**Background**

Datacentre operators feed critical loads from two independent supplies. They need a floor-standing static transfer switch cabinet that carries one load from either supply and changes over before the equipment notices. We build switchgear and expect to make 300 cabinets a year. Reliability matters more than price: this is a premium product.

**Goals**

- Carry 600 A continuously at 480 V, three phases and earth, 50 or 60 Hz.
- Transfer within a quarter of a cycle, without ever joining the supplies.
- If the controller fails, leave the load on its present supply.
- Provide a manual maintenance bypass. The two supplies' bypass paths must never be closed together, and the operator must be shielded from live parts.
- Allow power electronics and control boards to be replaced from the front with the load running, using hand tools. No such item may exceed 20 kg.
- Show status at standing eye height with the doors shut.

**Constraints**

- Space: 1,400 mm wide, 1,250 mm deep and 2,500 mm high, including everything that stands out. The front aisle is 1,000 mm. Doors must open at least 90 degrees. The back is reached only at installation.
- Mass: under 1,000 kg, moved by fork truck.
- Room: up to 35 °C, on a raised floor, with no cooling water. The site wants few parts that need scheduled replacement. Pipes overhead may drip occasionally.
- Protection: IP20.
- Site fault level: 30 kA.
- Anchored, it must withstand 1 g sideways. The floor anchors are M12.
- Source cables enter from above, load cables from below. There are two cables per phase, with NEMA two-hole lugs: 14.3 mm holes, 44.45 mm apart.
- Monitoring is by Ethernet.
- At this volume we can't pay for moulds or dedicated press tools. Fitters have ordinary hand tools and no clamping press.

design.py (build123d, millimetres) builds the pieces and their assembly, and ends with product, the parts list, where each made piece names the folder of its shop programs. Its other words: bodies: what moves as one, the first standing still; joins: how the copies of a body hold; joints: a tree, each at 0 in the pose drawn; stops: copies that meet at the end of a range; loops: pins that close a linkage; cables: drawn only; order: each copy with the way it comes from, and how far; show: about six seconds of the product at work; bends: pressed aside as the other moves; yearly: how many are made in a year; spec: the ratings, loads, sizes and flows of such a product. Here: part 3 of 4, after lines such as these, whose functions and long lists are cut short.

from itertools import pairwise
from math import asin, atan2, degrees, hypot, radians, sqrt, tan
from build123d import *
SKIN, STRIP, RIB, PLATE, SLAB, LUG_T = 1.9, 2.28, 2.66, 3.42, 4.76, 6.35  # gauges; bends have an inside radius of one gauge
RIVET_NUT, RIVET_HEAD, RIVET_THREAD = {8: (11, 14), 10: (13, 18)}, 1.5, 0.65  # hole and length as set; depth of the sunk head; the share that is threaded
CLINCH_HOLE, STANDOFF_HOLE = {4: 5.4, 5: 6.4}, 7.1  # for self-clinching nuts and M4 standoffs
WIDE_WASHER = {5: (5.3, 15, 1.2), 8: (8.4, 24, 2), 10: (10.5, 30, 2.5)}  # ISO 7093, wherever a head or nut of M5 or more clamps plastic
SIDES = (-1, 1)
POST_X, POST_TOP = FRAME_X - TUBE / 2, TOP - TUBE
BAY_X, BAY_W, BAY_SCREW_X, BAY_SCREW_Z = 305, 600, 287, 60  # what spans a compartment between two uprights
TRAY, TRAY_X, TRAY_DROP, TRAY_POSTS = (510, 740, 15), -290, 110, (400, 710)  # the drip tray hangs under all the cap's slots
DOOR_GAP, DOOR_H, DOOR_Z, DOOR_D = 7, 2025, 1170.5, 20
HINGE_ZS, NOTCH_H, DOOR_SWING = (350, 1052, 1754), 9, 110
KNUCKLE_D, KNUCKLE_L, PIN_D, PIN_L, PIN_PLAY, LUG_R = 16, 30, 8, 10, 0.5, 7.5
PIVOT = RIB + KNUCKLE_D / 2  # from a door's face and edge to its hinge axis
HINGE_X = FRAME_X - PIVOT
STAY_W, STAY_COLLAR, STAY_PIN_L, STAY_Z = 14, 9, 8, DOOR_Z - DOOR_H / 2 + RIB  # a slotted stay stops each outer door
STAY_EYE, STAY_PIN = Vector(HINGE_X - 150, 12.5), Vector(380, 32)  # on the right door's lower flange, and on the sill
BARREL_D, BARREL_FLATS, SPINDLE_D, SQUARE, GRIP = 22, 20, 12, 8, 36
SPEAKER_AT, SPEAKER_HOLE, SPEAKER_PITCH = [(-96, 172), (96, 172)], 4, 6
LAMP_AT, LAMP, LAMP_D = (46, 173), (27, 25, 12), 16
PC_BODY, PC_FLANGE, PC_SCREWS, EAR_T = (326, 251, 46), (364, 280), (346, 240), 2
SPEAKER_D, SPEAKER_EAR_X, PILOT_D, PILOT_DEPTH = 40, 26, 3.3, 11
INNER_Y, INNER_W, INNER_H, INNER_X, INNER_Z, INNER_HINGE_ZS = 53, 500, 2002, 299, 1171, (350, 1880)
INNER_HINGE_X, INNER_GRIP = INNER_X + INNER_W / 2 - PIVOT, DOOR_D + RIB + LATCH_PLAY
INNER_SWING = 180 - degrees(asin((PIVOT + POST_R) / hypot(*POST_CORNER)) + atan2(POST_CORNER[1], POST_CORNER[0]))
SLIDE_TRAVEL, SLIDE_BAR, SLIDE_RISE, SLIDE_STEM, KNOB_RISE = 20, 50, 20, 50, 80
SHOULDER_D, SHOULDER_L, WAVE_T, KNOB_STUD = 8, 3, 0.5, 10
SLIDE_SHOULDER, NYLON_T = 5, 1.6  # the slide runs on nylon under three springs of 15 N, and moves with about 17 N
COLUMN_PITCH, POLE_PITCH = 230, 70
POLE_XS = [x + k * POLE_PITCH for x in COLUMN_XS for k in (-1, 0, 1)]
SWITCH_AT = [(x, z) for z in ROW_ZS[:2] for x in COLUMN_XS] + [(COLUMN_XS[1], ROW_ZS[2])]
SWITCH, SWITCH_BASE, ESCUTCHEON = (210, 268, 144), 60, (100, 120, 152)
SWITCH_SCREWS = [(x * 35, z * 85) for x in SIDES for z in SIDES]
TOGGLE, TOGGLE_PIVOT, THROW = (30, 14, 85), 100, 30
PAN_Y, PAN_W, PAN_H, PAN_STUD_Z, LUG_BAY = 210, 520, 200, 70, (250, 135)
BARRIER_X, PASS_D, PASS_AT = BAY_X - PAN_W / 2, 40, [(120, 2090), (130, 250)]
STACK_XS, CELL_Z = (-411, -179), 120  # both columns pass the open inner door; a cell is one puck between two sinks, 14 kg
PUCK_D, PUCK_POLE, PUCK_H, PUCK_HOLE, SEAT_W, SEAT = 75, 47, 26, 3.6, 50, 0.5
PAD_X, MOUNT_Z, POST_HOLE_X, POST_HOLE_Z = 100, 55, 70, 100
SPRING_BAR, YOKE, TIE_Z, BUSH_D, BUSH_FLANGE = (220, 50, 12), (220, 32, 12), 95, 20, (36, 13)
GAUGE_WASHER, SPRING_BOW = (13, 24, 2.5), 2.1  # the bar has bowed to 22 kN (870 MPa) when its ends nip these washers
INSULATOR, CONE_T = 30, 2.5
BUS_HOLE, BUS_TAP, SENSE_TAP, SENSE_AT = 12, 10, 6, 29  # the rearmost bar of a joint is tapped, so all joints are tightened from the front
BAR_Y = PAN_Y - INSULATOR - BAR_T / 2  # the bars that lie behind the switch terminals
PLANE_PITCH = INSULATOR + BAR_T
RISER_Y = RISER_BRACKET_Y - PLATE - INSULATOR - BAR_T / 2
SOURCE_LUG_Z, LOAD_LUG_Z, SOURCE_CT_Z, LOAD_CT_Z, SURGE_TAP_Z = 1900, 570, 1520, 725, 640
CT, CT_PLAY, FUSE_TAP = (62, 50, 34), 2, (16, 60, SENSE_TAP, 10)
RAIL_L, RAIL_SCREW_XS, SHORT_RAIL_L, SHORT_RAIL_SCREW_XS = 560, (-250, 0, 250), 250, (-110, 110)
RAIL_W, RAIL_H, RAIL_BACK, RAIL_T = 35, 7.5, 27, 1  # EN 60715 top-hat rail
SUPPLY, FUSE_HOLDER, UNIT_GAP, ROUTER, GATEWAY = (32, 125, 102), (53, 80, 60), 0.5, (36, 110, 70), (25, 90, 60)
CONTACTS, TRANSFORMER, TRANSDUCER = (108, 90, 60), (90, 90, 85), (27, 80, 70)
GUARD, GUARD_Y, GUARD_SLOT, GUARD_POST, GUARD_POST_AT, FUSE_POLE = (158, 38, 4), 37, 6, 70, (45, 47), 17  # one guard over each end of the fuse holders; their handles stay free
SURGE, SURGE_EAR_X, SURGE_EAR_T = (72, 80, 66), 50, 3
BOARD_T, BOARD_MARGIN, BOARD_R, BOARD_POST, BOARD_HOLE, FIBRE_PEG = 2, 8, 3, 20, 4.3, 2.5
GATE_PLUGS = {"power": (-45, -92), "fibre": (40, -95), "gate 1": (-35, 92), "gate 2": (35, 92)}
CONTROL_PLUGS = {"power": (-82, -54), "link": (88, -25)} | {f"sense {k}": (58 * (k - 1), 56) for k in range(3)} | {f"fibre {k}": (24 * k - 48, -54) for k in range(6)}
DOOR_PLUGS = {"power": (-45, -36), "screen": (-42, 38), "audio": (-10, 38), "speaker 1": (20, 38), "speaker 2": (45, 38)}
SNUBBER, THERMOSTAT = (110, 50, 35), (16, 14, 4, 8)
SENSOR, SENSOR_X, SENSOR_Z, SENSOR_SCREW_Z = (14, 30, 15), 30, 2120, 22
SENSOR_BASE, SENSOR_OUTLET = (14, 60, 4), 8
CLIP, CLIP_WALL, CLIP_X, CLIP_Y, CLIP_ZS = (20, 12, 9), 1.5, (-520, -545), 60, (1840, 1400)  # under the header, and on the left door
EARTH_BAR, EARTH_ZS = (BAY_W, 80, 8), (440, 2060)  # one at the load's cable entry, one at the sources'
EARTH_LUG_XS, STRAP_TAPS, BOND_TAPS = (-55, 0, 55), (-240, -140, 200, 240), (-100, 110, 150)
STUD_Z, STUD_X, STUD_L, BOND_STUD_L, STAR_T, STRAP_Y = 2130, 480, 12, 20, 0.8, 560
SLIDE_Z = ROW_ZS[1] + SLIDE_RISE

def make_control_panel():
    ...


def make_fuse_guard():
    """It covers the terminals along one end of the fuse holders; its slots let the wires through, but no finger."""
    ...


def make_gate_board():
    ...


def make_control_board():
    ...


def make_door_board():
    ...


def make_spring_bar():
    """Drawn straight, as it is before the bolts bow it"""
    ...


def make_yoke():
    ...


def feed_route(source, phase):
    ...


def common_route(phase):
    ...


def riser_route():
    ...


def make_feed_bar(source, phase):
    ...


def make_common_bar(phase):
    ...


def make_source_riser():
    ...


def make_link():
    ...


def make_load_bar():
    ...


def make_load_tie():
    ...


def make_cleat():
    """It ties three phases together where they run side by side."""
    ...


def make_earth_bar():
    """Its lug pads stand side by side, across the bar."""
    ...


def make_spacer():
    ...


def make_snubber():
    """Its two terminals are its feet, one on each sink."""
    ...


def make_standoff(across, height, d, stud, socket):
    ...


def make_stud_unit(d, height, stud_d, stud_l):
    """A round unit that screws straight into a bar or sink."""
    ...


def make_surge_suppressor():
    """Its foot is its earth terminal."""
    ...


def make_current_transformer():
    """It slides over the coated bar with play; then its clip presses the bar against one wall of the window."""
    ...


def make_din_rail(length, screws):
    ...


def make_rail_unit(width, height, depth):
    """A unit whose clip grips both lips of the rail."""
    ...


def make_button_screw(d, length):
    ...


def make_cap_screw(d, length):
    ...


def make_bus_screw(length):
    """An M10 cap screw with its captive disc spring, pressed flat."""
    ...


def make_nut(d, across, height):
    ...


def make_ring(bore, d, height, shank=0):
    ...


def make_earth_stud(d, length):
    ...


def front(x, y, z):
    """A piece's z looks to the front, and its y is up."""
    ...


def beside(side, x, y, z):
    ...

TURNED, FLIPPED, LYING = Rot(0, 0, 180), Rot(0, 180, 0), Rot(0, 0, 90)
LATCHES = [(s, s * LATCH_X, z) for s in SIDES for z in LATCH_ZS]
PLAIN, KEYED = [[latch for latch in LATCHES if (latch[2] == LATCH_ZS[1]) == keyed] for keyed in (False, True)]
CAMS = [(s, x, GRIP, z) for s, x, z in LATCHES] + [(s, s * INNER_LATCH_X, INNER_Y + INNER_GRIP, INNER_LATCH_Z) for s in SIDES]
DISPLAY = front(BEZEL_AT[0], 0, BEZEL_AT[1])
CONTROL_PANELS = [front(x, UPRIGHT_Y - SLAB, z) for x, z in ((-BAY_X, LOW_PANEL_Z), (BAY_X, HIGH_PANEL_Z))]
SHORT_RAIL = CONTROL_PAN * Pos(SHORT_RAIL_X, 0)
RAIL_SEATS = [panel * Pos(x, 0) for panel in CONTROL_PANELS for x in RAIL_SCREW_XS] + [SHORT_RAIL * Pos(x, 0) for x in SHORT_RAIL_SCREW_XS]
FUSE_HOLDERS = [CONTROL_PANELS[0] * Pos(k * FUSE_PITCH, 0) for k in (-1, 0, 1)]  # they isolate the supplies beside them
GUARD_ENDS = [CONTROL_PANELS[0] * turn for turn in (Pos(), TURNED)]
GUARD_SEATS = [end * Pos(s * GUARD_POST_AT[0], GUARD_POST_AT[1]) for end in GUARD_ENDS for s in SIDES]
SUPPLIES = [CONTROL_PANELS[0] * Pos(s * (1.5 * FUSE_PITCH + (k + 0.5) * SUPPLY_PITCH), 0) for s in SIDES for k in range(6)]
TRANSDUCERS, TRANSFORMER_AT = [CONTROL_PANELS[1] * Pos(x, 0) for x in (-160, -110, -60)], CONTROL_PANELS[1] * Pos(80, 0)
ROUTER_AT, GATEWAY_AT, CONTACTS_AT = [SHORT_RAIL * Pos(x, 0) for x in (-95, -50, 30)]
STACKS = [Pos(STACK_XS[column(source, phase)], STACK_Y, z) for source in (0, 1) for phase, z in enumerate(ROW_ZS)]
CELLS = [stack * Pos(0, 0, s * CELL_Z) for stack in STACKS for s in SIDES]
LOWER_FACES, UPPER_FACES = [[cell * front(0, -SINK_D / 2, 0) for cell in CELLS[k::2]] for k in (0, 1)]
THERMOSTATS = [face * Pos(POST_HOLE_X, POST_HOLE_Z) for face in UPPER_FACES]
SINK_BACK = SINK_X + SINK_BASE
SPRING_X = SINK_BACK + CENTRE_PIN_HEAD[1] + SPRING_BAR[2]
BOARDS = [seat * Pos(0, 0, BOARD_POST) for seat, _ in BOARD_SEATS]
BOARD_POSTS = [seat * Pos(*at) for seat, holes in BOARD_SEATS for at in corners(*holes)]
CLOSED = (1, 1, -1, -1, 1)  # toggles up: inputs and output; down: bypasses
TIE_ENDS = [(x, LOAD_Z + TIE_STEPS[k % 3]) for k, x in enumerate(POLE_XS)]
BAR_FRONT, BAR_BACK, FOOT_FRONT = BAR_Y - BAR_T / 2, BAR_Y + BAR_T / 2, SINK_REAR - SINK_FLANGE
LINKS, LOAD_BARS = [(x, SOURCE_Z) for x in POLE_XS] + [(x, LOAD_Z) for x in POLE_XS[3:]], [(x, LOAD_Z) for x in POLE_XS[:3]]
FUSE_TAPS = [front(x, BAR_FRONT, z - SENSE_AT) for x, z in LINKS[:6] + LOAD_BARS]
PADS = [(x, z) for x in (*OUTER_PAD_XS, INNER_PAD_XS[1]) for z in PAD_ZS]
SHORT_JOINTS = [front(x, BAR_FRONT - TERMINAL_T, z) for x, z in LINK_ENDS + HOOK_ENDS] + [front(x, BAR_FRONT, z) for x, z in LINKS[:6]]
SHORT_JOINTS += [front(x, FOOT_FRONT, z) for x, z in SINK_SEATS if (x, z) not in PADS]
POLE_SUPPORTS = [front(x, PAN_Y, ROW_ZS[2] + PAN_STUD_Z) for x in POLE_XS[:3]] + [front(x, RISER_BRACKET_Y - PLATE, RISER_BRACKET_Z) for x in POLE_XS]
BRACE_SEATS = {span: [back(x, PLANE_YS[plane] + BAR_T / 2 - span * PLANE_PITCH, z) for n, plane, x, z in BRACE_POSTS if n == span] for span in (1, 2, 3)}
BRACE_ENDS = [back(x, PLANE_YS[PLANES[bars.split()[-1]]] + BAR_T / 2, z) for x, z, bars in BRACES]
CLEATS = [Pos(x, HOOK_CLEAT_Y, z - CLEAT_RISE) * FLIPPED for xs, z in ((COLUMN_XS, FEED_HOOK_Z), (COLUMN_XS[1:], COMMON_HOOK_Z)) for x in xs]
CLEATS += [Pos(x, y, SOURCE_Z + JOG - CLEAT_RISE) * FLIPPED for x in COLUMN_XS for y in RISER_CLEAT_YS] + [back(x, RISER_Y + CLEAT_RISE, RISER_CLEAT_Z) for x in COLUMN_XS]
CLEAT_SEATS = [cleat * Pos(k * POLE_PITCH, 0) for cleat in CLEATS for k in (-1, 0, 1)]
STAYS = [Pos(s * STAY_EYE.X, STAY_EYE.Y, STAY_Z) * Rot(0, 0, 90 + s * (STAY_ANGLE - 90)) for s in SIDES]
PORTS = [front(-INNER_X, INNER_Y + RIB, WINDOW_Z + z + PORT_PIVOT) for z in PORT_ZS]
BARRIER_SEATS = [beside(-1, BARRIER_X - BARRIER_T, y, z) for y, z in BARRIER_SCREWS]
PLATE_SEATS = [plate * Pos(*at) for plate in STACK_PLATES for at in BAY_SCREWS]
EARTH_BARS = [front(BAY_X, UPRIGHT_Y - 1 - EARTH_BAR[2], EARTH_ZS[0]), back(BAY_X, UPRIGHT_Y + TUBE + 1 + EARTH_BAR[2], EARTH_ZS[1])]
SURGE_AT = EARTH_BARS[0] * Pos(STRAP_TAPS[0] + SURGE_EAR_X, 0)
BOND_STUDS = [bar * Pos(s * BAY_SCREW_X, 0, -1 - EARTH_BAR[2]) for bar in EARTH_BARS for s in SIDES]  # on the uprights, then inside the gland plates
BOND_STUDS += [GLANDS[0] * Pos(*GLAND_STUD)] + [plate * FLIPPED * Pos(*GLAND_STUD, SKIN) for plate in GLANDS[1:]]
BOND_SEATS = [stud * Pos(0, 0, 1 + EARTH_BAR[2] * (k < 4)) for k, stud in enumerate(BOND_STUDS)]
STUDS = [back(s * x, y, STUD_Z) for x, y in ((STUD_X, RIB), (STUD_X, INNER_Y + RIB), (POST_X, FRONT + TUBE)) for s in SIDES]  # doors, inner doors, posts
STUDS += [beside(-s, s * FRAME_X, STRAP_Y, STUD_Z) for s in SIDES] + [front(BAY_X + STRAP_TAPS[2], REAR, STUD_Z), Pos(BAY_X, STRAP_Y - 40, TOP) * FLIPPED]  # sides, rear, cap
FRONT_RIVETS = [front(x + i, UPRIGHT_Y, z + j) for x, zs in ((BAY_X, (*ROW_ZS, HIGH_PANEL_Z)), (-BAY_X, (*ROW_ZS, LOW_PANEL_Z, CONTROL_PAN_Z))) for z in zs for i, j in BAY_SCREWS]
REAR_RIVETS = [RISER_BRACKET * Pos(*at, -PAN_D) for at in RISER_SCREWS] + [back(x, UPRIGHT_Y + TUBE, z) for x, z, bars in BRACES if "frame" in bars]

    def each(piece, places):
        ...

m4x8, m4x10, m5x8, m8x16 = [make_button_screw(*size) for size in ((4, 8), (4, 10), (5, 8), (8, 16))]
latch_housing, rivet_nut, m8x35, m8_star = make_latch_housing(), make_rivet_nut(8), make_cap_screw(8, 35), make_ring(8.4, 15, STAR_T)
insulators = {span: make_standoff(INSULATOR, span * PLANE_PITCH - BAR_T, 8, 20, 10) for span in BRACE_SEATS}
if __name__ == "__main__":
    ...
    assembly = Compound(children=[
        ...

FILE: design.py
        *each(make_ring(*GAUGE_WASHER), [cell * beside(-1, -SINK_BACK, 0, s * TIE_Z) for cell in CELLS for s in SIDES]),  # Gauge washer

        *each(make_spring_bar(), [cell * beside(-1, -SPRING_X, 0, 0) for cell in CELLS]),  # Spring bar
        *each(make_yoke(), [cell * beside(1, SINK_BACK + BUSH_FLANGE[1] + YOKE[2], 0, 0) for cell in CELLS]),  # Yoke
        *each(make_cap_screw(12, 100), [cell * beside(-1, -SPRING_X, 0, s * TIE_Z) for cell in CELLS for s in SIDES]),  # Tie bolt
        *each(make_snubber(), UPPER_FACES),  # Snubber
        *each(make_button_screw(4, 12), [face * Pos(s * POST_HOLE_X, 0, EAR_T) for face in UPPER_FACES for s in SIDES]),  # Snubber screw
        *each(make_stud_unit(*THERMOSTAT), THERMOSTATS),  # Thermostat
        *each(make_gate_board(), BOARDS[:6]),  # Gate board
        BOARDS[6] * make_control_board(),  # Control board-1
        BOARDS[7] * make_door_board(),  # Door board-1
        *each(make_standoff(8, BOARD_POST, 4, 8, 9), BOARD_POSTS[:24]),  # Board post
        *each(make_ring(4, STANDOFF_HOLE, BOARD_POST), BOARD_POSTS[24:]),  # Standoff
        *each(m4x10, [post * Pos(0, 0, BOARD_POST + BOARD_T) for post in BOARD_POSTS]),  # Board screw

        *each(make_link(), [front(x, BAR_FRONT, z) for x, z in LINKS]),  # Link
        *each(make_load_bar(), [front(x, BAR_FRONT, z) for x, z in LOAD_BARS]),  # Load bar
        *each(make_spacer(), [front(x, BAR_BACK, z) for x, z in TIE_ENDS]),  # Spacer
        *each(make_load_tie(), [front(x + COLUMN_PITCH / 2, BAR_BACK + INSULATOR, z) * LYING for x, z in TIE_ENDS[:3]]),  # Load tie
        Pos(feed_route(0, 0)[0][0]) * make_feed_bar(0, 0),  # Feed bar 1A-1
        Pos(feed_route(0, 1)[0][0]) * make_feed_bar(0, 1),  # Feed bar 1B-1
        Pos(feed_route(0, 2)[0][0]) * make_feed_bar(0, 2),  # Feed bar 1C-1
        Pos(feed_route(1, 0)[0][0]) * make_feed_bar(1, 0),  # Feed bar 2A-1
        Pos(feed_route(1, 1)[0][0]) * make_feed_bar(1, 1),  # Feed bar 2B-1
        Pos(feed_route(1, 2)[0][0]) * make_feed_bar(1, 2),  # Feed bar 2C-1
        Pos(common_route(0)[0][0]) * make_common_bar(0),  # Common bar A-1
        Pos(common_route(1)[0][0]) * make_common_bar(1),  # Common bar B-1
        Pos(common_route(2)[0][0]) * make_common_bar(2),  # Common bar C-1
        *each(make_source_riser(), [Pos(x, 0) * Pos(riser_route()[0][0]) for x in POLE_XS]),  # Source riser
        *each(make_bus_screw(25), SHORT_JOINTS),  # Bus screw
        *each(make_bus_screw(35), [front(x, FOOT_FRONT, z) for x, z in PADS]),  # Common screw
        *each(make_bus_screw(55), [front(x, BAR_FRONT, z) for x, z in TIE_ENDS]),  # Load tie screw
        *each(insulators[1], POLE_SUPPORTS + BRACE_SEATS[1]),  # Insulator
        *each(insulators[2], BRACE_SEATS[2]),  # Middle insulator
        *each(insulators[3], BRACE_SEATS[3]),  # Long insulator
        *each(make_cap_screw(8, 20), [place * Pos(0, 0, PLANE_PITCH) for place in POLE_SUPPORTS] + BRACE_ENDS),  # Insulator screw
        *each(make_cleat(), CLEATS),  # Cleat
        *each(m8x35, [seat * Pos(0, 0, WIDE_WASHER[8][2]) for seat in CLEAT_SEATS]),  # Cleat screw
        *each(make_current_transformer(), [Pos(x, RISER_Y, SOURCE_CT_Z) for x in POLE_XS] + [Pos(x, BAR_Y, LOAD_CT_Z) for x in POLE_XS[:3]]),  # Current transformer
        *each(make_stud_unit(*FUSE_TAP), FUSE_TAPS),  # Tap fuse
        *each(make_earth_bar(), EARTH_BARS),  # Earth bar
        *each(make_earth_stud(8, BOND_STUD_L), BOND_STUDS[:4]),  # Bond stud
        *each(make_earth_stud(8, BOND_STUD_L), BOND_STUDS[4:]),  # Gland stud
        *each(m8_star, BOND_SEATS),  # Bond washer
        *each(make_nut(8, 13, 6.8), [seat * Pos(0, 0, STAR_T) for seat in BOND_SEATS]),  # Bond nut
        SURGE_AT * make_surge_suppressor(),  # Surge suppressor-1
        *each(make_button_screw(6, 12), [SURGE_AT * Pos(s * SURGE_EAR_X, 0, SURGE_EAR_T) for s in SIDES]),  # Suppressor screw

        *each(make_control_panel(), CONTROL_PANELS),  # Control panel
        *each(make_din_rail(RAIL_L, RAIL_SCREW_XS), CONTROL_PANELS),  # DIN rail
        SHORT_RAIL * make_din_rail(SHORT_RAIL_L, SHORT_RAIL_SCREW_XS),  # Short DIN rail-1
        *each(m4x8, [seat * Pos(0, 0, RAIL_T) for seat in RAIL_SEATS]),  # Rail screw
        *each(make_rail_unit(*SUPPLY), SUPPLIES),  # Power supply
        *each(make_rail_unit(*FUSE_HOLDER), FUSE_HOLDERS),  # Fuse holder
        *each(make_standoff(8, GUARD_POST, 4, 6, 9), GUARD_SEATS),  # Guard post
        *each(make_fuse_guard(), [end * Pos(0, GUARD_Y, GUARD_POST + GUARD[2]) for end in GUARD_ENDS]),  # Fuse guard
        *each(m4x10, [seat * Pos(0, 0, GUARD_POST + GUARD[2]) for seat in GUARD_SEATS]),  # Guard screw
        *each(make_rail_unit(*TRANSDUCER), TRANSDUCERS),  # Voltage transducer
        ROUTER_AT * make_rail_unit(*ROUTER),  # Router-1
        CONTACTS_AT * make_rail_unit(*CONTACTS),  # Contact block-1
        GATEWAY_AT * make_rail_unit(*GATEWAY),  # Gateway-1
        TRANSFORMER_AT * make_rail_unit(*TRANSFORMER),  # Lamp transformer-1
    ])


# ---------------------------------------------------------------- product
def named(name, first, last=None):
    return [f"{name}-{k}" for k in range(first, (last or first) + 1)]


def share(name, k, count):
    """The k-th lot (from 0) of so many copies."""
    return named(name, k * count + 1, (k + 1) * count)


def made(name, material, finish):
    return {name: {"folder": name.lower().replace(" ", "_"), "material": material, "finish": finish}}


def bought(what, finish, material, grams, *threads):
    return {"bought": what, "finish": finish, "material": material, "grams": grams, **({"threads": list(threads)} if threads else {})}


def thread(male, d, pitch, z0, z1, at=(0, 0)):
    return {"male": male, "d": d, "pitch": pitch, "from": [*at, z0], "to": [*at, z1]}


BLACK, LATCH_GREY, STEEL, SHEET = "#3f3f3f paint", "#53524f paint", "mild steel S235", "steel DC01"
FEED_BARS = [f"Feed bar {source}{phase}" for source in "12" for phase in "ABC"]
COMMON_BARS = [f"Common bar {phase}" for phase in "ABC"]
COATED_BARS, BARE_BARS = FEED_BARS + COMMON_BARS + ["Source riser", "Load tie"], ["Link", "Load bar", "Sink tie", "Sink rail"]

MADE = [
    (STEEL, BLACK, ["Skid", "Base rail", "Bearer", "Sill", "Left post", "Right post", "Rear post", "Side upright", "Centre upright", "Mullion",
                    "Top rail", "Header", "Centre rail", "Door lug", "Inner lug", "Hinge pin", "Stay pin", "Threshold"]),
    ("structural steel S355", BLACK, ["Foot"]),
    (SHEET, BLACK, ["Fork cover", "Side panel", "Rear panel", "Cap", "Left door", "Right door", "Door bracket", "Left inner door", "Right inner door"]),
    (STEEL, "zinc steel", ["Nut plate", "Cam", "Switch pan", "Output pan", "Control pan", "Riser bracket", "Control panel", "Drip tray",
                           "Interlock slide", "Door stay", "Yoke"]),
    ("alloy steel 42CrMo4", "blackened steel", ["Spring bar", "Centre pin"]),
    ("aluminium 6063-T6", "black anodised aluminium", ["Heat sink"]),  # the puck's seat and the foot are nickel plated instead
    ("aluminium 5052-H32", "aluminium", ["Nameplate", "Port cover", "Gland plate"]),
    ("copper", "black paint", COATED_BARS),  # epoxy over silver, with bare pads
    ("copper", "silver", BARE_BARS + ["Earth bar", "Spacer"]),
    ("phenolic laminate", "#9c3426 plastic", ["Stack plate", "Barrier", "Bush", "Cleat"]),
    ("PC-ABS V0", "#f0eae9 plastic", ["Bezel"]),
    ("PC V0", "clear", ["Window", "Fuse guard"]),
    ("rubber EPDM", "black rubber", ["Gland gasket"]),
    ("FR4", "green plastic", ["Gate board", "Control board", "Door board"]),
]
STANDARD = {
    "ISO7380 M4x8": ["Gland screw", "Rail screw"], "ISO7380 M4x10": ["Board screw", "Sensor screw", "Guard screw"], "ISO7380 M4x12": ["Snubber screw"],
    "ISO7380 M5x8": ["Side screw", "Rear screw", "Cap screw", "Tray screw"], "ISO7380 M5x16": ["Window screw"], "ISO7380 M6x12": ["Suppressor screw"], "ISO7380 M6x16": ["Switch screw"],
    "ISO7380 M8x16": ["Nut plate screw", "Cover screw"], "ISO7380 M8x20": ["Pan screw"], "ISO7380 M8x25": ["Barrier screw"], "ISO7380 M10x20": ["Corner screw"],
    "ISO4762 M8x20": ["Insulator screw"], "ISO4762 M8x35": ["Plate screw", "Cleat screw"], "ISO4762 M12x100": ["Tie bolt"], "ISO4017 M10x70": ["Guide bolt"],
    "ISO4032 M8": ["Bond nut"], "ISO7089 M12": ["Gauge washer"], "NYLON M8": ["Slide washer"], "DIN6799 6": ["Hinge clip"],
    "ISO7045 M5x10": ["Cam screw"], "TAPPING 4.2x13": ["Bezel screw"], "ISO7040 M5": ["Window nut"], "ISO4032 M6": ["Earth nut"],
    "CLINCH M4": ["Small clinch nut"], "CLINCH M5": ["Clinch nut"], "STANDOFF M4x20": ["Standoff"], "STUD M5x10": ["Knob stud"], "DIN137 M8": ["Wave washer"],
}
LEVER_LATCH, KEYED_LATCH, TOOL_LATCH = "quarter-turn lever latch with detent", "keyed quarter-turn lever latch with detent", "slotted quarter-turn latch with detent"
MCCB, STAR_M8 = "plug-in moulded-case switch with base, 3 poles 600 A 480 V, auxiliary contact and 24 V shunt trip", "toothed lock washer DIN 6798 A 8.4"
barrel_thread = lambda grip: thread(True, BARREL_D, 1.5, 0, 0.2 - grip)
spindle_thread = lambda grip: thread(False, 5, 0.8, 0.2 - grip - SLAB, 10 - grip)
bus_screw = lambda length: bought(f"cap screw M10x{length} with captive disc spring DIN 6796", "zinc steel", "steel", 18 + 0.6 * length, thread(True, 10, 1.5, 0, CONE_T - length))
shoulder_screw = lambda length, shoulder=SHOULDER_L: bought(f"shoulder screw 8 x {shoulder}, M5x{length}, with locking patch", "stainless steel", "stainless steel", 9, thread(True, 5, 0.8, 0, -length))
insulator = lambda h: bought(f"standoff insulator 30 x {h}, M8 male and female, 1000 V", "#9c3426 plastic", "bakelite", 15 + 1.3 * h, thread(True, 8, 1.25, 0, -20), thread(False, 8, 1.25, h, h - 10))
rivet = lambda d, pitch: bought(f"knurled countersunk blind rivet nut M{d}", "zinc steel", "steel", 0.7 * d, thread(False, d, pitch, (RIVET_THREAD - 1) * RIVET_NUT[d][1], -RIVET_NUT[d][1]))
PIECES = {name: entry for material, finish, names in MADE for piece in names for name, entry in made(piece, material, finish).items()}
PIECES |= {name: {"bought": size, "finish": "zinc steel"} if size.startswith("ISO7380") else {"bought": size} for size, names in STANDARD.items() for name in names}
PIECES |= {
    "Foot bolt": bought("hexagon flange bolt M12x25", "zinc steel", "steel", 50, thread(True, 12, 1.75, 0, -25)),
    "Frame rivet nut": rivet(8, 1.25), "Cover rivet nut": rivet(8, 1.25), "Pan rivet nut": rivet(8, 1.25), "Corner rivet nut": rivet(10, 1.5),
    "Bus screw": bus_screw(25), "Common screw": bus_screw(35), "Load tie screw": bus_screw(55),
    "Shoulder screw": shoulder_screw(6), "Port screw": shoulder_screw(12), "Slide screw": shoulder_screw(6, SLIDE_SHOULDER),
    "Slide wave spring": bought("wave washer 8.4 x 16 x 0.2, 2 high, 15 N at 1.1", "stainless steel", "stainless spring steel 301", 0.3),
    "Door buffer": bought("self-adhesive rubber buffer 10 x 19", "black rubber", "rubber EPDM", 2),

    "Tray post": bought("hexagon spacer M5x110, female both ends", "zinc steel", "steel", 70, thread(False, 5, 0.8, 0, 12), thread(False, 5, 0.8, TRAY_DROP, TRAY_DROP - 12)),
    "Knob": bought("knob 25 with M5 brass bush", "black plastic", "PA6", 10, thread(False, 5, 0.8, 0, KNOB_STUD)),
    "Cable clip": bought("self-adhesive cable clip 20 x 12", "white plastic", "PA6 V0", 2),
    "Earth stud": bought("flanged weld stud M6x12", "copper", "mild steel", 4, thread(True, 6, 1, 1, STUD_L)),
    "Window washer": bought("wide washer ISO 7093 5.3", "zinc steel", "steel", 1.5), "Laminate washer": bought("wide washer ISO 7093 8.4", "zinc steel", "steel", 6),
    "Earth washer": bought("toothed lock washer DIN 6798 A 6.4", "zinc steel", "spring steel", 0.4),
    "Bond stud": bought("flanged weld stud M8x20", "copper", "mild steel", 9, thread(True, 8, 1.25, 1, BOND_STUD_L)),
    "Gland stud": bought("flanged aluminium weld stud M8x20", "aluminium", "aluminium", 3, thread(True, 8, 1.25, 1, BOND_STUD_L)),
    "Guard post": bought("nylon standoff M4x70, male and female", "white plastic", "PA6 V0", 4, thread(True, 4, 0.7, 0, -6), thread(False, 4, 0.7, GUARD_POST, GUARD_POST - 9)),
    "Bond washer": bought(STAR_M8, "zinc steel", "spring steel", 0.8), "Pan washer": bought(STAR_M8, "zinc steel", "spring steel", 0.8),
    "Guide washer": bought("wide washer ISO 7093 10.5", "zinc steel", "steel", 12),
    "Latch housing": bought(LEVER_LATCH, LATCH_GREY, "zinc", 130, barrel_thread(GRIP)),
    "Latch lever": bought(LEVER_LATCH, LATCH_GREY, "zinc", 110, spindle_thread(GRIP)),
    "Keyed latch housing": bought(KEYED_LATCH, LATCH_GREY, "zinc", 130, barrel_thread(GRIP)),
    "Keyed latch lever": bought(KEYED_LATCH, LATCH_GREY, "zinc", 110, spindle_thread(GRIP)),
    "Lock cylinder": bought(KEYED_LATCH, "chrome", "brass", 10),
    "Inner latch": bought(TOOL_LATCH, "chrome", "zinc", 45, barrel_thread(INNER_GRIP)),
    "Inner latch insert": bought(TOOL_LATCH, "chrome", "zinc", 30, spindle_thread(INNER_GRIP)),
    "Latch nut": bought("panel nut M22x1.5", "zinc steel", "steel", 10, thread(False, BARREL_D, 1.5, 0, 5)),
    "Danger label": bought("self-adhesive label 83 x 64", "#ecdbcc plastic", "PET", 2),
    "Service label": bought("self-adhesive label 80 x 61", "#faf0e4 plastic", "PET", 2),
    "Touchscreen": bought("15 inch touchscreen panel computer 24 V 25 W", "#dfe0e6 plastic", "aluminium", 3500),
    "Speaker": bought("speaker 40 mm 8 ohm 1 W", "black plastic", "steel", 30),
    "Output lamp": bought("square panel lamp 16 mm, LED 24 V 0.5 W", "#c9484d plastic", "PC", 15, thread(True, LAMP_D, 1, -8, -30)),
    "Lamp nut": bought("panel nut M16x1", "black plastic", "PA6", 2, thread(False, LAMP_D, 1, 0, 4)),
    "Door sensor": bought("inductive proximity sensor 24 V", "black plastic", "PBT-GF30 V0", 30),
    "Switch": bought(MCCB, "#4d535a plastic", "bakelite", 12000, *[thread(False, 6, 1, 0, 16, at) for at in SWITCH_SCREWS]),
    "Toggle": bought(MCCB, "light grey plastic", "PA6-GF30 V0", 50),
    "Thyristor": bought("puck thyristor 1800 V 1200 A, 75 x 26, mounting force 22 kN", "white plastic", "copper", 500),
    "Snubber": bought("RC snubber module 0.47 uF 22 ohm 690 V", "white plastic", "PBT-GF30 V0", 250),
    "Board post": bought("nylon standoff M4x20, male and female", "white plastic", "PA6 V0", 2, thread(True, 4, 0.7, 0, -8), thread(False, 4, 0.7, BOARD_POST, BOARD_POST - 9)),
    "Thermostat": bought("thermal switch 95 C within 3 K, M4 stud, insulated for 4 kV", "white plastic", "PBT-GF30 V0", 10, thread(True, 4, 0.7, 0, -THERMOSTAT[3])),
    "Insulator": insulator(INSULATOR), "Middle insulator": insulator(INSULATOR + PLANE_PITCH), "Long insulator": insulator(INSULATOR + 2 * PLANE_PITCH),
    "Tap fuse": bought("busbar fuse terminal 600 V 10 A, breaks 100 kA, M6 stud", "black plastic", "PA6 V0", 30, thread(True, SENSE_TAP, 1, 0, -FUSE_TAP[3])),
    "Current transformer": bought("protection current transformer 600 A : 0.333 V, 5P10, with built-in burden and busbar clip", "black plastic", "PC V0", 250),
    "DIN rail": bought("top-hat rail EN 60715 35 x 7.5 x 560", "zinc steel", "steel", 180),
    "Short DIN rail": bought("top-hat rail EN 60715 35 x 7.5 x 250", "zinc steel", "steel", 80),
    "Power supply": bought("rail-clip power supply 480 V to 24 V 60 W, with output diode", "#3a5f9c plastic", "PC V0", 500),
    "Fuse holder": bought("rail-clip fuse holder, 3 poles 600 V 6 A", "light grey plastic", "PA6 V0", 180),
    "Voltage transducer": bought("rail-clip voltage transformer, 3 phases 480 V to 1 V", "light grey plastic", "PA6 V0", 150),
    "Router": bought("rail-clip Ethernet router 24 V 4 W, 5 x RJ45", "black plastic", "PC V0", 300),
    "Gateway": bought("rail-clip Modbus gateway 24 V 2 W, RS-485 to Ethernet RJ45", "dark grey plastic", "PC V0", 120),
    "Contact block": bought("rail-clip Modbus input and relay block 24 V 5 W, RS-485, 16 inputs, 12 dry contacts", "green plastic", "PA6 V0", 350),
    "Surge suppressor": bought("surge suppressor, 3 poles 480 V 40 kA, with its own backup fuses and an earthing foot", "light grey plastic", "PA6 V0", 450),
    "Lamp transformer": bought("rail-clip transformer 480 V to 24 V 25 VA, with primary fuses 0.1 A and secondary fuse 1 A", "dark grey plastic", "PA6 V0", 1100),
}

# Bodies and joints
HANDS = ("left", "right")
BODIES, JOINTS, STOPS = {"frame": []}, [], []


def joint(name, kind, on, copies, at, axis, span, **more):
    BODIES[name] = copies
    JOINTS.append({"name": name, "type": kind, "on": on, "moves": name, "at": list(at), "axis": list(axis), **({"range": span} if span else {}), **more})


def latch_parts(k):
    """The fixed and the turning copies of the k-th latch: three on each outer door, then one on each inner door."""
    if k >= len(LATCHES):
        fixed, turning = named("Inner latch", k - 5), named("Inner latch insert", k - 5)
    elif LATCHES[k] in KEYED:
        n = KEYED.index(LATCHES[k]) + 1
        fixed, turning = named("Keyed latch housing", n), named("Keyed latch lever", n) + named("Lock cylinder", n)
    else:
        n = PLAIN.index(LATCHES[k]) + 1
        fixed, turning = named("Latch housing", n), named("Latch lever", n)
    return fixed + named("Latch nut", k + 1), turning + named("Cam", k + 1) + named("Cam screw", k + 1)


LATCH_NAMES = [f"{hand} {level} latch" for hand in HANDS for level in ("low", "middle", "top")] + [f"{hand} inner latch" for hand in HANDS]
DISPLAY_PARTS = ["Bezel-1", "Touchscreen-1", "Output lamp-1", "Lamp nut-1", "Door bracket-1", "Door board-1", "Service label-1"]
DISPLAY_PARTS += named("Speaker", 1, 2) + named("Bezel screw", 1, 8) + named("Standoff", 5, 8) + share("Board screw", 7, 4) + named("Cable clip", 2, 3)
WINDOW_PARTS = ["Window-1"] + named("Window screw", 1, 8) + named("Window washer", 1, 12) + named("Window nut", 1, 12) + named("Wave washer", 3, 6) + named("Port screw", 1, 4)
SLIDE_GUIDE_PARTS = [copy for name in ("Clinch nut", "Slide washer", "Slide wave spring", "Slide screw") for copy in named(name, 1, 3)]
pivot = lambda k: [f"Clinch nut-{k + 3}", f"Wave washer-{k}", f"Shoulder screw-{k}"]
DOORS = [  # body, leaf, side, hinge axis, swing, pins, what stops it there, latches, what else it carries
    ("left door", "Left door-1", -1, (HINGE_X, PIVOT), DOOR_SWING, named("Hinge pin", 1, 3), ["Door stay-1", "Stay pin-1"], (0, 1, 2), DISPLAY_PARTS + pivot(1) + ["Danger label-1"]),
    ("right door", "Right door-1", 1, (HINGE_X, PIVOT), DOOR_SWING, named("Hinge pin", 4, 6), ["Door stay-2", "Stay pin-2"], (3, 4, 5), pivot(2) + ["Nameplate-1", "Danger label-2"]),
    ("left inner door", "Left inner door-1", -1, (INNER_HINGE_X, INNER_Y + PIVOT), INNER_SWING, named("Hinge pin", 7, 8), ["Left inner door-1", "Left post-1"], (6,), WINDOW_PARTS + named("Hinge clip", 1, 2)),
    ("right inner door", "Right inner door-1", 1, (INNER_HINGE_X, INNER_Y + PIVOT), INNER_SWING, named("Hinge pin", 9, 10), ["Right inner door-1", "Right post-1"], (7,), SLIDE_GUIDE_PARTS + named("Hinge clip", 3, 4)),
]
OPEN = [{**{LATCH_NAMES[k]: 90 for k in door[7]}, door[0]: DOOR_SWING} for door in DOORS[:2]]
for n, (name, leaf, s, (x, y), swing, pins, stop, latches, carried) in enumerate(DOORS):  # the cap keeps the outer doors on their pins, clips the inner ones
    copies = [leaf] + [f"Earth {part}-{n + 1}" for part in ("stud", "washer", "nut")] + pins + carried + [copy for k in latches for copy in latch_parts(k)[0]]
    first = {LATCH_NAMES[k]: 90 for k in latches} | (OPEN[n - 2] if n > 1 else {})
    joint(name, "hinge", "frame", copies, (s * x, y, HINGE_ZS[0]), (0, 0, s), [0, round(swing, 1)], after=first, holds_by="hand")
    STOPS += [{"joint": name, "at": 0, "between": [leaf, "Mullion-1"]}, {"joint": name, "at": round(swing, 1), "between": stop}]
    for k in latches:
        fixed, turning = latch_parts(k)
        joint(LATCH_NAMES[k], "hinge", name, turning, CAMS[k][1:], (0, -s, 0), [0, 90], holds_by=[turning[0], fixed[0]])
BENDS = [[f"Door buffer-{k + 1}", door[1]] for door in DOORS for k in door[7]]
LOOPS = []
for k, (hand, s) in enumerate(zip(HANDS, SIDES)):
    joint(f"{hand} stay", "hinge", f"{hand} door", named("Door stay", k + 1), STAYS[k].position, (0, 0, s), None)
    pin = Vector(s * STAY_PIN.X, STAY_PIN.Y, STAY_Z)
    LOOPS.append({"between": [f"{hand} stay", "frame"], "type": "slot", "at": list(pin), "axis": [0, 0, 1], "along": list((pin - STAYS[k].position).normalized())})
for k, name in enumerate(("input 1", "input 2", "bypass 1", "bypass 2", "output")):
    first = {"bypass 1": {"after": {"input 2": THROW, "interlock": SLIDE_TRAVEL}}, "bypass 2": {"after": {"input 1": THROW, "interlock": -SLIDE_TRAVEL}}}
    at = (SWITCH_AT[k][0], PAN_Y - TOGGLE_PIVOT, SWITCH_AT[k][1])
    joint(name, "hinge", "frame", named("Toggle", k + 1), at, (CLOSED[k], 0, 0), [0, THROW], holds_by=[f"Toggle-{k + 1}", f"Switch-{k + 1}"], **first.get(name, {}))
joint("interlock", "slide", "right inner door", ["Interlock slide-1", "Knob stud-1", "Knob-1"], (BAY_X, INNER_Y, SLIDE_Z), (1, 0, 0), [-SLIDE_TRAVEL, SLIDE_TRAVEL],
      after={"input 1": THROW, "input 2": THROW}, holds_by=["Slide wave spring-1", "Interlock slide-1"])  # each way needs only the input on that side open
STOPS += [{"joint": "interlock", "at": s * SLIDE_TRAVEL, "between": ["Interlock slide-1", "Slide screw-1"]} for s in SIDES]
for k in range(1, 5):
    joint(f"port {k}", "hinge", "left inner door", named("Port cover", k), PORTS[k - 1].position, (0, 1, 0), None, holds_by=[f"Wave washer-{k + 2}", f"Port cover-{k}"])

# Joins: MIG fillets on frame, hinges and stay pins, stitches on the door bracket, stud welds at the earth points
POSTS = ["Left post-1", "Right post-1"] + named("Rear post", 1, 2) + named("Side upright", 1, 2)
WELDS = [(a, b) for a in named("Skid", 1, 3) for b in named("Base rail", 1, 2) + named("Bearer", 1, 3)]
WELDS += [("Sill-1", b) for b in named("Bearer", 1, 3) + POSTS + ["Centre upright-1", "Mullion-1"] + named("Stay pin", 1, 2) + named("Threshold", 1, 2)]
WELDS += [(post, f"Top rail-{k % 2 + 1}") for k, post in enumerate(POSTS)] + [(a, b) for a in named("Header", 1, 2) for b in named("Top rail", 1, 2) + ["Centre rail-1"]]
WELDS += [("Centre upright-1", "Centre rail-1"), ("Mullion-1", "Header-1"), ("Door bracket-1", "Left door-1")]
WELDS += [(part, POSTS[k]) for k in (0, 1) for part in share("Door lug", k, 3) + share("Inner lug", k, 2) + named("Earth stud", 5 + k)]
WELDS += [(part, door[1]) for k, door in enumerate(DOORS) for part in door[5] + named("Earth stud", k + 1)]
COVERS = ["Side panel-1", "Side panel-2", "Rear panel-1", "Cap-1"]
WELDS += list(zip(named("Earth stud", 7, 10), COVERS))
WELDS += list(zip(named("Bond stud", 1, 4) + named("Gland stud", 1, 3), ["Centre upright-1", "Side upright-2"] * 2 + named("Gland plate", 1, 3)))
SWITCH_PANS = named("Switch pan", 1, 2) + ["Output pan-1"]
upright_at = lambda x: "Centre upright-1" if abs(x) < BAY_X else f"Side upright-{1 + (x > 0)}"
RIVETED = {"Frame rivet nut": [upright_at(nut.position.X) for nut in FRONT_RIVETS + REAR_RIVETS], "Cover rivet nut": sorted(named("Base rail", 1, 2) * 4),
           "Corner rivet nut": sorted(POSTS[:2] * 4), "Pan rivet nut": ["Output pan-1"] * 3 + ["Riser bracket-1"] * 6 + SWITCH_PANS * 2}
CLINCHED = {"Clinch nut": ["Right inner door-1"] * 3 + ["Left door-1", "Right door-1"], "Small clinch nut": ["Sill-1"] * 4 + ["Cap-1"] * 8 + ["Mullion-1"] * 4,
            "Standoff": ["Control pan-1"] * 4 + ["Door bracket-1"] * 4, "Knob stud": ["Interlock slide-1"]}
RAIL_UNITS = {"DIN rail-1": named("Power supply", 1, 12) + named("Fuse holder", 1, 3), "DIN rail-2": named("Voltage transducer", 1, 3) + ["Lamp transformer-1"],
              "Short DIN rail-1": ["Router-1", "Gateway-1", "Contact block-1"]}
JOINS = [[a, b, "weld"] for a, b in WELDS]
JOINS += [[a, b, "glue"] for a, b in (("Nameplate-1", "Right door-1"), ("Danger label-1", "Left door-1"), ("Danger label-2", "Right door-1"), ("Service label-1", "Left door-1"))]
JOINS += [[clip, host, "glue"] for clip, host in zip(named("Cable clip", 1, 3), ("Header-1", "Left door-1", "Left door-1"))]
JOINS += [[buffer, "Mullion-1", "glue"] for buffer, _ in BENDS]
JOINS += [[f"{name}-{k}", host, "press"] for name, hosts in CLINCHED.items() for k, host in enumerate(hosts, 1)]
JOINS += [[f"{name}-{k}", host, "crimp"] for name, hosts in RIVETED.items() for k, host in enumerate(hosts, 1)]  # upset behind the wall
JOINS += [[unit, rail, "clamp"] for rail, units in RAIL_UNITS.items() for unit in units]  # sprung rail clips, drawn as a fixed groove and slid on from the end
JOINS += [[f"Current transformer-{k + 1}", bar, "clamp"] for k, bar in enumerate(named("Source riser", 1, 6) + named("Load bar", 1, 3))]

# Wiring: each line is a whole pair or multicore cable, but for speaker and thermostat leads, taps and earth straps; plugs, ring lugs and ties are left out
CABLES = []


def wire(d, colour, *points, bend=None):
    """A cable that runs straight between rounded corners; a point on a door is (body, point)."""
    bodies, spots = zip(*[(p[0], Vector(p[1])) if isinstance(next(iter(p)), str) else ("frame", Vector(p)) for p in points])
    through = []
    for k, (a, b) in enumerate(pairwise(spots)):
        way, corner = (b - a).normalized(), bend or min(25, (b - a).length / 3)
        through += [[bodies[k], list(a + way * corner * (k > 0)), list(way)], [bodies[k + 1], list(b - way * corner * (k < len(spots) - 2)), list(way)]]
    CABLES.append({"d": d, "finish": f"{colour} plastic", "through": through})


def plug(place, x, y, z, lead=20):
    """A terminal, and the point where its cable has come straight out."""
    return [(place * Pos(x, y, z + out)).position for out in (0, lead)]


def board_plug(k, name, lead=22):
    return plug(BOARDS[k], *(GATE_PLUGS if k < 6 else CONTROL_PLUGS if k == 6 else DOOR_PLUGS)[name], BOARD_T, lead)


def unit_plug(place, size, end, x=0):
    """The upper (1) or lower (-1) terminals on a rail unit's face."""
    return plug(place, x, end * (size[1] / 2 - 10), RAIL_H + size[2])


def on_door(*points):
    return [("left door", p) for p in points]


def earth_tap(k, x):
    return plug(EARTH_BARS[k], x, 4, 0, 30)[::-1]


# The left bay's wiring runs in a trunk between the stacks; in the right bay, 480 V runs along the barrier and signals between the switches
TRUNK_X, TRUNK_Y, GUTTER_X, GUTTER_Y, SIGNAL_Y, OVERHEAD_Z = sum(STACK_XS) / 2, 85, 62, 90, 125, PASS_AT[0][1]
HIGH_PASS, LOW_PASS = [[(x, y, z) for x in (GUTTER_X, -20)] for y, z in PASS_AT]
UP_THE_GUTTER = [(BAY_X, SIGNAL_Y, OVERHEAD_Z), *HIGH_PASS, (-100, TRUNK_Y, OVERHEAD_Z)]
TRUNK_FOOT, TRUNK_HEAD = (TRUNK_X, TRUNK_Y, 320), (TRUNK_X, TRUNK_Y, 1870)
UP_THE_TRUNK = [TRUNK_FOOT, TRUNK_HEAD]
GAP_Z, GAP_Y, DOOR_RUN = POST_TOP - CLIP[2] / 2, 88, (CLIP_X[1], RIB + CLIP[2] / 2)
OVER_INNER_DOOR = [(CLIP_X[0], GAP_Y, OVERHEAD_Z), *[(CLIP_X[0], y, GAP_Z) for y in (GAP_Y, CLIP_Y, 18)],
                   *on_door((-430, 20, 2010), (*DOOR_RUN, 1900), (*DOOR_RUN, 1780))]  # the bow is slack for the swing

contacts = lambda end, x: unit_plug(CONTACTS_AT, CONTACTS, end, x)[::-1]
for k, stack in enumerate(STACKS):
    for s, name in zip(SIDES, ("gate 1", "gate 2")):  # gate and cathode leads, between the sinks
        wire(3, "white", *board_plug(k, name), *[(stack * Pos(*p)).position for p in ((4 * s, -192, 10), (4 * s, -130, 10), (9 * s, -PUCK_D / 2, s * CELL_Z))])
    x, y = GATE_PLUGS["fibre"]
    mouth, below = [(BOARDS[k] * Pos(x, y - drop, BOARD_T + 4)).position for drop in (0, 65)]
    lane = TRUNK_X + 3 * k - 8
    wire(2.2, "blue", *board_plug(6, f"fibre {k}", 65), (lane, TRUNK_Y, 1850), (lane, TRUNK_Y, below.Z), below, mouth, bend=30)
    power = board_plug(k, "power")
    wire(4, "red", *unit_plug(SUPPLIES[3 * (k // 3)], SUPPLY, 1), TRUNK_FOOT, (TRUNK_X, TRUNK_Y, power[0].Z), *power[::-1])
    for s in SIDES:
        lead = plug(THERMOSTATS[k], 0, 4 * s, THERMOSTAT[1], 17)
        wire(2, "white", *lead, (TRUNK_X, TRUNK_Y, lead[0].Z), TRUNK_HEAD, *contacts(-1, 8 * k + 2 * s))
for k, supply in enumerate(SUPPLIES):  # four groups, each fed from source 1, source 2 and the output
    wire(5, "black", *unit_plug(FUSE_HOLDERS[k % 3], FUSE_HOLDER, -1), (-BAY_X, 315, 205), *unit_plug(supply, SUPPLY, -1)[::-1])
    if k % 3:
        wire(4, "red", *unit_plug(supply, SUPPLY, 1), *unit_plug(SUPPLIES[k - 1], SUPPLY, 1)[::-1])
for k, fuse in enumerate(FUSE_TAPS):  # fused taps to the supplies, the voltage transformers and the lamp's; current transformer leads
    tip, out = plug(fuse, 0, 0, FUSE_TAP[1], 18)
    tap, up = [tip, out, (GUTTER_X, GUTTER_Y, tip.Z)], [(GUTTER_X, GUTTER_Y, 2000), (GUTTER_X, 330, 2000)]
    wire(3, "brown", *tap, (GUTTER_X, GUTTER_Y, 330), *LOW_PASS, (-BAY_X, 300, 290), *unit_plug(FUSE_HOLDERS[k // 3], FUSE_HOLDER, 1, FUSE_POLE * (k % 3 - 1))[::-1])
    wire(3, "brown", *tap, *up, *unit_plug(TRANSDUCERS[k // 3], TRANSDUCER, -1, 8 * (k % 3 - 1))[::-1])
    if k > 6:
        wire(3, "brown", *tap, *up, (BAY_X, 330, 2000), *unit_plug(TRANSFORMER_AT, TRANSFORMER, -1, 20 * (k - 7.5))[::-1])
    x = tip.X
    lead = ([(x, RISER_Y + CT[1] / 2, SOURCE_CT_Z), *[(i, 790, z) for i, z in ((x, SOURCE_CT_Z), (-10, SOURCE_CT_Z), (-10, OVERHEAD_Z), (-100, OVERHEAD_Z))], UP_THE_GUTTER[-1]] if k < 6 else
            [(x, BAR_Y - CT[1] / 2, LOAD_CT_Z), (x, SIGNAL_Y, LOAD_CT_Z), (BAY_X, SIGNAL_Y, LOAD_CT_Z), *UP_THE_GUTTER])
    wire(3, "yellow", *lead, (-440, SIGNAL_Y, OVERHEAD_Z), *board_plug(6, f"sense {k // 3}")[::-1])

for k, (transducer, (x, _)) in enumerate(zip(TRANSDUCERS, LOAD_BARS)):
    wire(4, "grey", *unit_plug(transducer, TRANSDUCER, 1), (150, SIGNAL_Y, OVERHEAD_Z), *UP_THE_GUTTER[1:], (-440, SIGNAL_Y, OVERHEAD_Z), *board_plug(6, f"sense {k}")[::-1])
    wire(6, "black", (x, BAR_BACK, SURGE_TAP_Z - SENSE_TAP), (x, PAN_Y - 10, SURGE_TAP_Z - 18), (x, 270, SURGE_TAP_Z - 18), *plug(SURGE_AT, 18 * (k - 1), 25, SURGE[2])[::-1])
for k, (x, z) in enumerate(SWITCH_AT):  # each switch's auxiliary contact and shunt trip
    edge = x + (SWITCH[0] / 2 - 2) * (1 if x < BAY_X else -1)
    wire(5, "grey", (edge, SIGNAL_Y, z), (BAY_X, SIGNAL_Y, z + 30), *UP_THE_GUTTER, *contacts(1, 8 * k))
for stud, x in zip(STUDS[6:], (STRAP_TAPS[0], STRAP_TAPS[3], STRAP_TAPS[2], STRAP_TAPS[1])):  # earth straps of sides, rear and cap
    tip, out = plug(stud, 0, 0, STUD_L, 30)
    wire(4, "green", tip, out, (out.X, STRAP_Y + 20, OVERHEAD_Z), *earth_tap(1, x))
for stud, k, x in zip(BOND_STUDS[4:], (0, 1, 1), (BOND_TAPS[0], BOND_TAPS[0], BOND_TAPS[1])):  # 50 mm2 from each gland plate to the nearer earth bar
    wire(11, "green", *plug(stud, 0, 0, BOND_STUD_L, 100), *earth_tap(k, x))
wire(11, "green", *earth_tap(0, BOND_TAPS[2])[::-1], (550, 420, EARTH_ZS[0]), (550, 480, 900), (550, 480, 1900), (550, 550, EARTH_ZS[1]), *earth_tap(1, BOND_TAPS[2]))
wire(4, "red", *unit_plug(SUPPLIES[6], SUPPLY, 1), *UP_THE_TRUNK, (-500, TRUNK_Y, 1870), *board_plug(6, "power")[::-1])
for place, size in ((ROUTER_AT, ROUTER), (GATEWAY_AT, GATEWAY), (CONTACTS_AT, CONTACTS)):
    wire(4, "red", *unit_plug(SUPPLIES[9], SUPPLY, 1), *UP_THE_TRUNK, *unit_plug(place, size, -1, -8)[::-1])
wire(4, "grey", *board_plug(6, "link", 75), (TRUNK_X, 70, 1930), *unit_plug(GATEWAY_AT, GATEWAY, -1, 6)[::-1])  # the RS-485 bus: controller, gateway, contact block
wire(4, "grey", *unit_plug(GATEWAY_AT, GATEWAY, -1, 6), *contacts(-1, -40))
wire(5, "blue", *unit_plug(GATEWAY_AT, GATEWAY, 1), *unit_plug(ROUTER_AT, ROUTER, 1, 8)[::-1])
wire(4, "red", *unit_plug(SUPPLIES[10], SUPPLY, 1), *UP_THE_TRUNK, *OVER_INNER_DOOR, *on_door((*DOOR_RUN, 1230), (-500, 30, 1210), *board_plug(7, "power", 12)[::-1]))
wire(5, "blue", *unit_plug(ROUTER_AT, ROUTER, 1, -8), *OVER_INNER_DOOR, *on_door((*DOOR_RUN, 1600), (DISPLAY * Pos(-PC_BODY[0] / 2, 40, -25)).position))
wire(4, "black", *unit_plug(TRANSFORMER_AT, TRANSFORMER, 1), *UP_THE_GUTTER, *OVER_INNER_DOOR,
     *on_door((-500, 25, 1750), (-300, 35, 1760), (DISPLAY * Pos(LAMP_AT[0], LAMP_AT[1] + LAMP_D / 2, -26)).position))
for name, x in (("screen", 42), ("audio", 10)):
    wire(4, "black", *on_door(*board_plug(7, name, 12), (DISPLAY * Pos(x, -PC_BODY[1] / 2, -30)).position))
for k, (x, z) in enumerate(SPEAKER_AT):
    s = SIDES[k]
    for pole, colour in zip(SIDES, ("red", "black")):
        px, py = DOOR_PLUGS[f"speaker {2 - k}"]
        way = [(DISPLAY * Pos(*p)).position for p in ((s * 195 + pole, -150, -30), (s * 195 + pole, z, -12 + 2 * pole), (x + s * (SPEAKER_D / 2 - 2), z, -12 + 2 * pole))]
        wire(1.5, colour, *on_door(*plug(BOARDS[7], px + 1.25 * pole, py, BOARD_T + 6, 6), *way))
    wire(4, "black", (s * SENSOR_X, DOOR_D + SENSOR_OUTLET, SENSOR_Z), (s * SENSOR_X, 60, SENSOR_Z), (-20, TRUNK_Y, SENSOR_Z - 10), UP_THE_GUTTER[-1], *contacts(1, -20 - 10 * k))
    frame_stud, over = plug(STUDS[4 + k], 0, 0, STUD_L, 12), [(s * 540, y, GAP_Z) for y in (GAP_Y, 25)]  # the doors' earth straps hang in loops
    for n, way in ((k, [*over, (s * 540, 25, 1980)]), (k + 2, [(s * 540, 110, 1980)])):
        tip, out = plug(STUDS[n], 0, 0, STUD_L, 18)
        wire(4, "green", *frame_stud, *way, *[(DOORS[n][0], p) for p in ((out.X, out.Y, 1980), out, tip)])

# Order of assembly
FORE, AFT, LEFT, RIGHT, ABOVE, BELOW = (0, -1, 0), (0, 1, 0), (-1, 0, 0), (1, 0, 0), (0, 0, 1), (0, 0, -1)


def put(copies, way=None, travel=60):
    return {"put": [copies] if isinstance(copies, str) else copies, **({"from": list(way), "travel": travel} if way else {})}


def led(copies, *path):
    return put(copies) | {"path": [list(move) for move in path]}


def from_side(copies, y, way):
    """Through an open side of the frame, then along y."""
    return led(copies, (0, y, 0), (700 * way[0], 0, 0))


def group(name, *steps):
    return {"group": name, "steps": list(steps)}


def board_steps(k, board, way):
    return [put(board, way), put(share("Board screw", k, 4), way)]


def earth_steps(k, way):
    return [put(f"Earth {part}-{k}", way) for part in ("stud", "washer", "nut")]


def bond_steps(first, last, way):
    return [put(named(f"Bond {part}", first, last), way) for part in ("washer", "nut")]


def screw_steps(k, side, y=-120, z=-250):
    """The k-th carrier's screws, on toothed washers that bond it to the frame; they come through an open side and round the carrier."""
    return [led(share(f"Pan {part}", k, 4), (0, y, 0), (0, 0, z), (700 * side[0], 0, 0)) for part in ("washer", "screw")]


def cell_steps(n):
    """A cell is clamped on the bench; a stack's lower one carries the gate board, its upper one the snubber and thermostat."""
    k, two = n // 2, lambda name: share(name, n, 2)
    left, right = two("Heat sink")
    fitted = ([put([f"Snubber-{k + 1}", f"Thermostat-{k + 1}"], FORE), put(share("Snubber screw", k, 2), FORE)] if n % 2 else
              [put(share("Board post", k, 4), FORE), *board_steps(k, f"Gate board-{k + 1}", FORE)])
    return [group(f"cell {n + 1}", put(left), put(f"Centre pin-{n + 1}", LEFT, 100), put(f"Thyristor-{n + 1}", RIGHT), put(right, RIGHT), put(two("Bush"), RIGHT, 150),
                  put(f"Yoke-{n + 1}", RIGHT, 100), put(two("Gauge washer"), LEFT, 100), put(f"Spring bar-{n + 1}", LEFT, 100), put(two("Tie bolt"), LEFT, 200), *fitted),
            put(f"@cell {n + 1}", FORE, 600)]


def plate_steps(k):
    return [group(f"plate {k + 1}", put(f"Stack plate-{k + 1}"), put(share("Sink rail", k, 2) + [f"Sink tie-{k + 1}"], FORE),
                  put(share("Guide washer", k, 8), AFT), put(share("Guide bolt", k, 8), AFT, 100)), from_side(f"@plate {k + 1}", -15, LEFT)]


def panel_steps(carrier, rail, screws, way, *more):
    return [group(carrier.lower(), put(carrier), put(rail, FORE), put(named("Rail screw", *screws), FORE), put(RAIL_UNITS[rail], RIGHT, 600), *more),
            from_side(f"@{carrier.lower()}", -5, way)]


def cleat_steps(first, last, way):
    washers = len(BARRIER_SEATS + PLATE_SEATS)
    return [put(named("Cleat", first, last), way), put(named("Laminate washer", washers + 3 * first - 2, washers + 3 * last), way), put(named("Cleat screw", 3 * first - 2, 3 * last), way)]


def door_steps(n, *fitted):
    """A door is fitted out on the bench, and lowered onto its lugs."""
    name, leaf, side, *_, pins, _, latches, _ = DOORS[n]
    steps, cams = [put(leaf), put(pins, AFT), *earth_steps(n + 1, AFT), *fitted], []
    if n < 2:
        steps += [put(f"Clinch nut-{n + 4}", BELOW), put(f"Door stay-{n + 1}", AFT), *[led(f"{part}-{n + 1}", (0, 0, 15), (0, 100, 0)) for part in ("Wave washer", "Shoulder screw")]]
    for k in latches:
        (housing, nut), (*lever, cam, screw) = latch_parts(k)
        steps += [put([housing] + lever, FORE), put(nut, AFT)]
        cams += [cam, screw]
    if "inner" in name:
        return [group(name, *steps), led(f"@{name}", (0, 0, PIN_L + 0.5), (0, -300, 0))]
    inner = DOORS[n + 2]  # it is raised a little, so that the stay goes under it; then it gets its clips and its cam
    *_, cam, screw = latch_parts(inner[7][0])[1]
    clips = share("Hinge clip", n, 2)
    raised = [copy for joint in JOINTS if inner[0] in (joint["on"], joint["moves"]) for copy in BODIES[joint["moves"]] if copy not in (*clips, cam, screw)]
    hung = led(f"@{name}", (0, 0, PIN_L + 0.5), (16 * side, 0, 0), (0, -300, 0)) | {"aside": dict.fromkeys(raised, [0, 0, 5])}
    return [group(name, *steps, *[put(part, AFT) for part in cams]), hung,
            led(clips, (-20 * side, 0, 0), (0, 45, 0), (700 * side, 0, 0)), *[from_side(part, 25, (side,)) for part in (cam, screw)]]
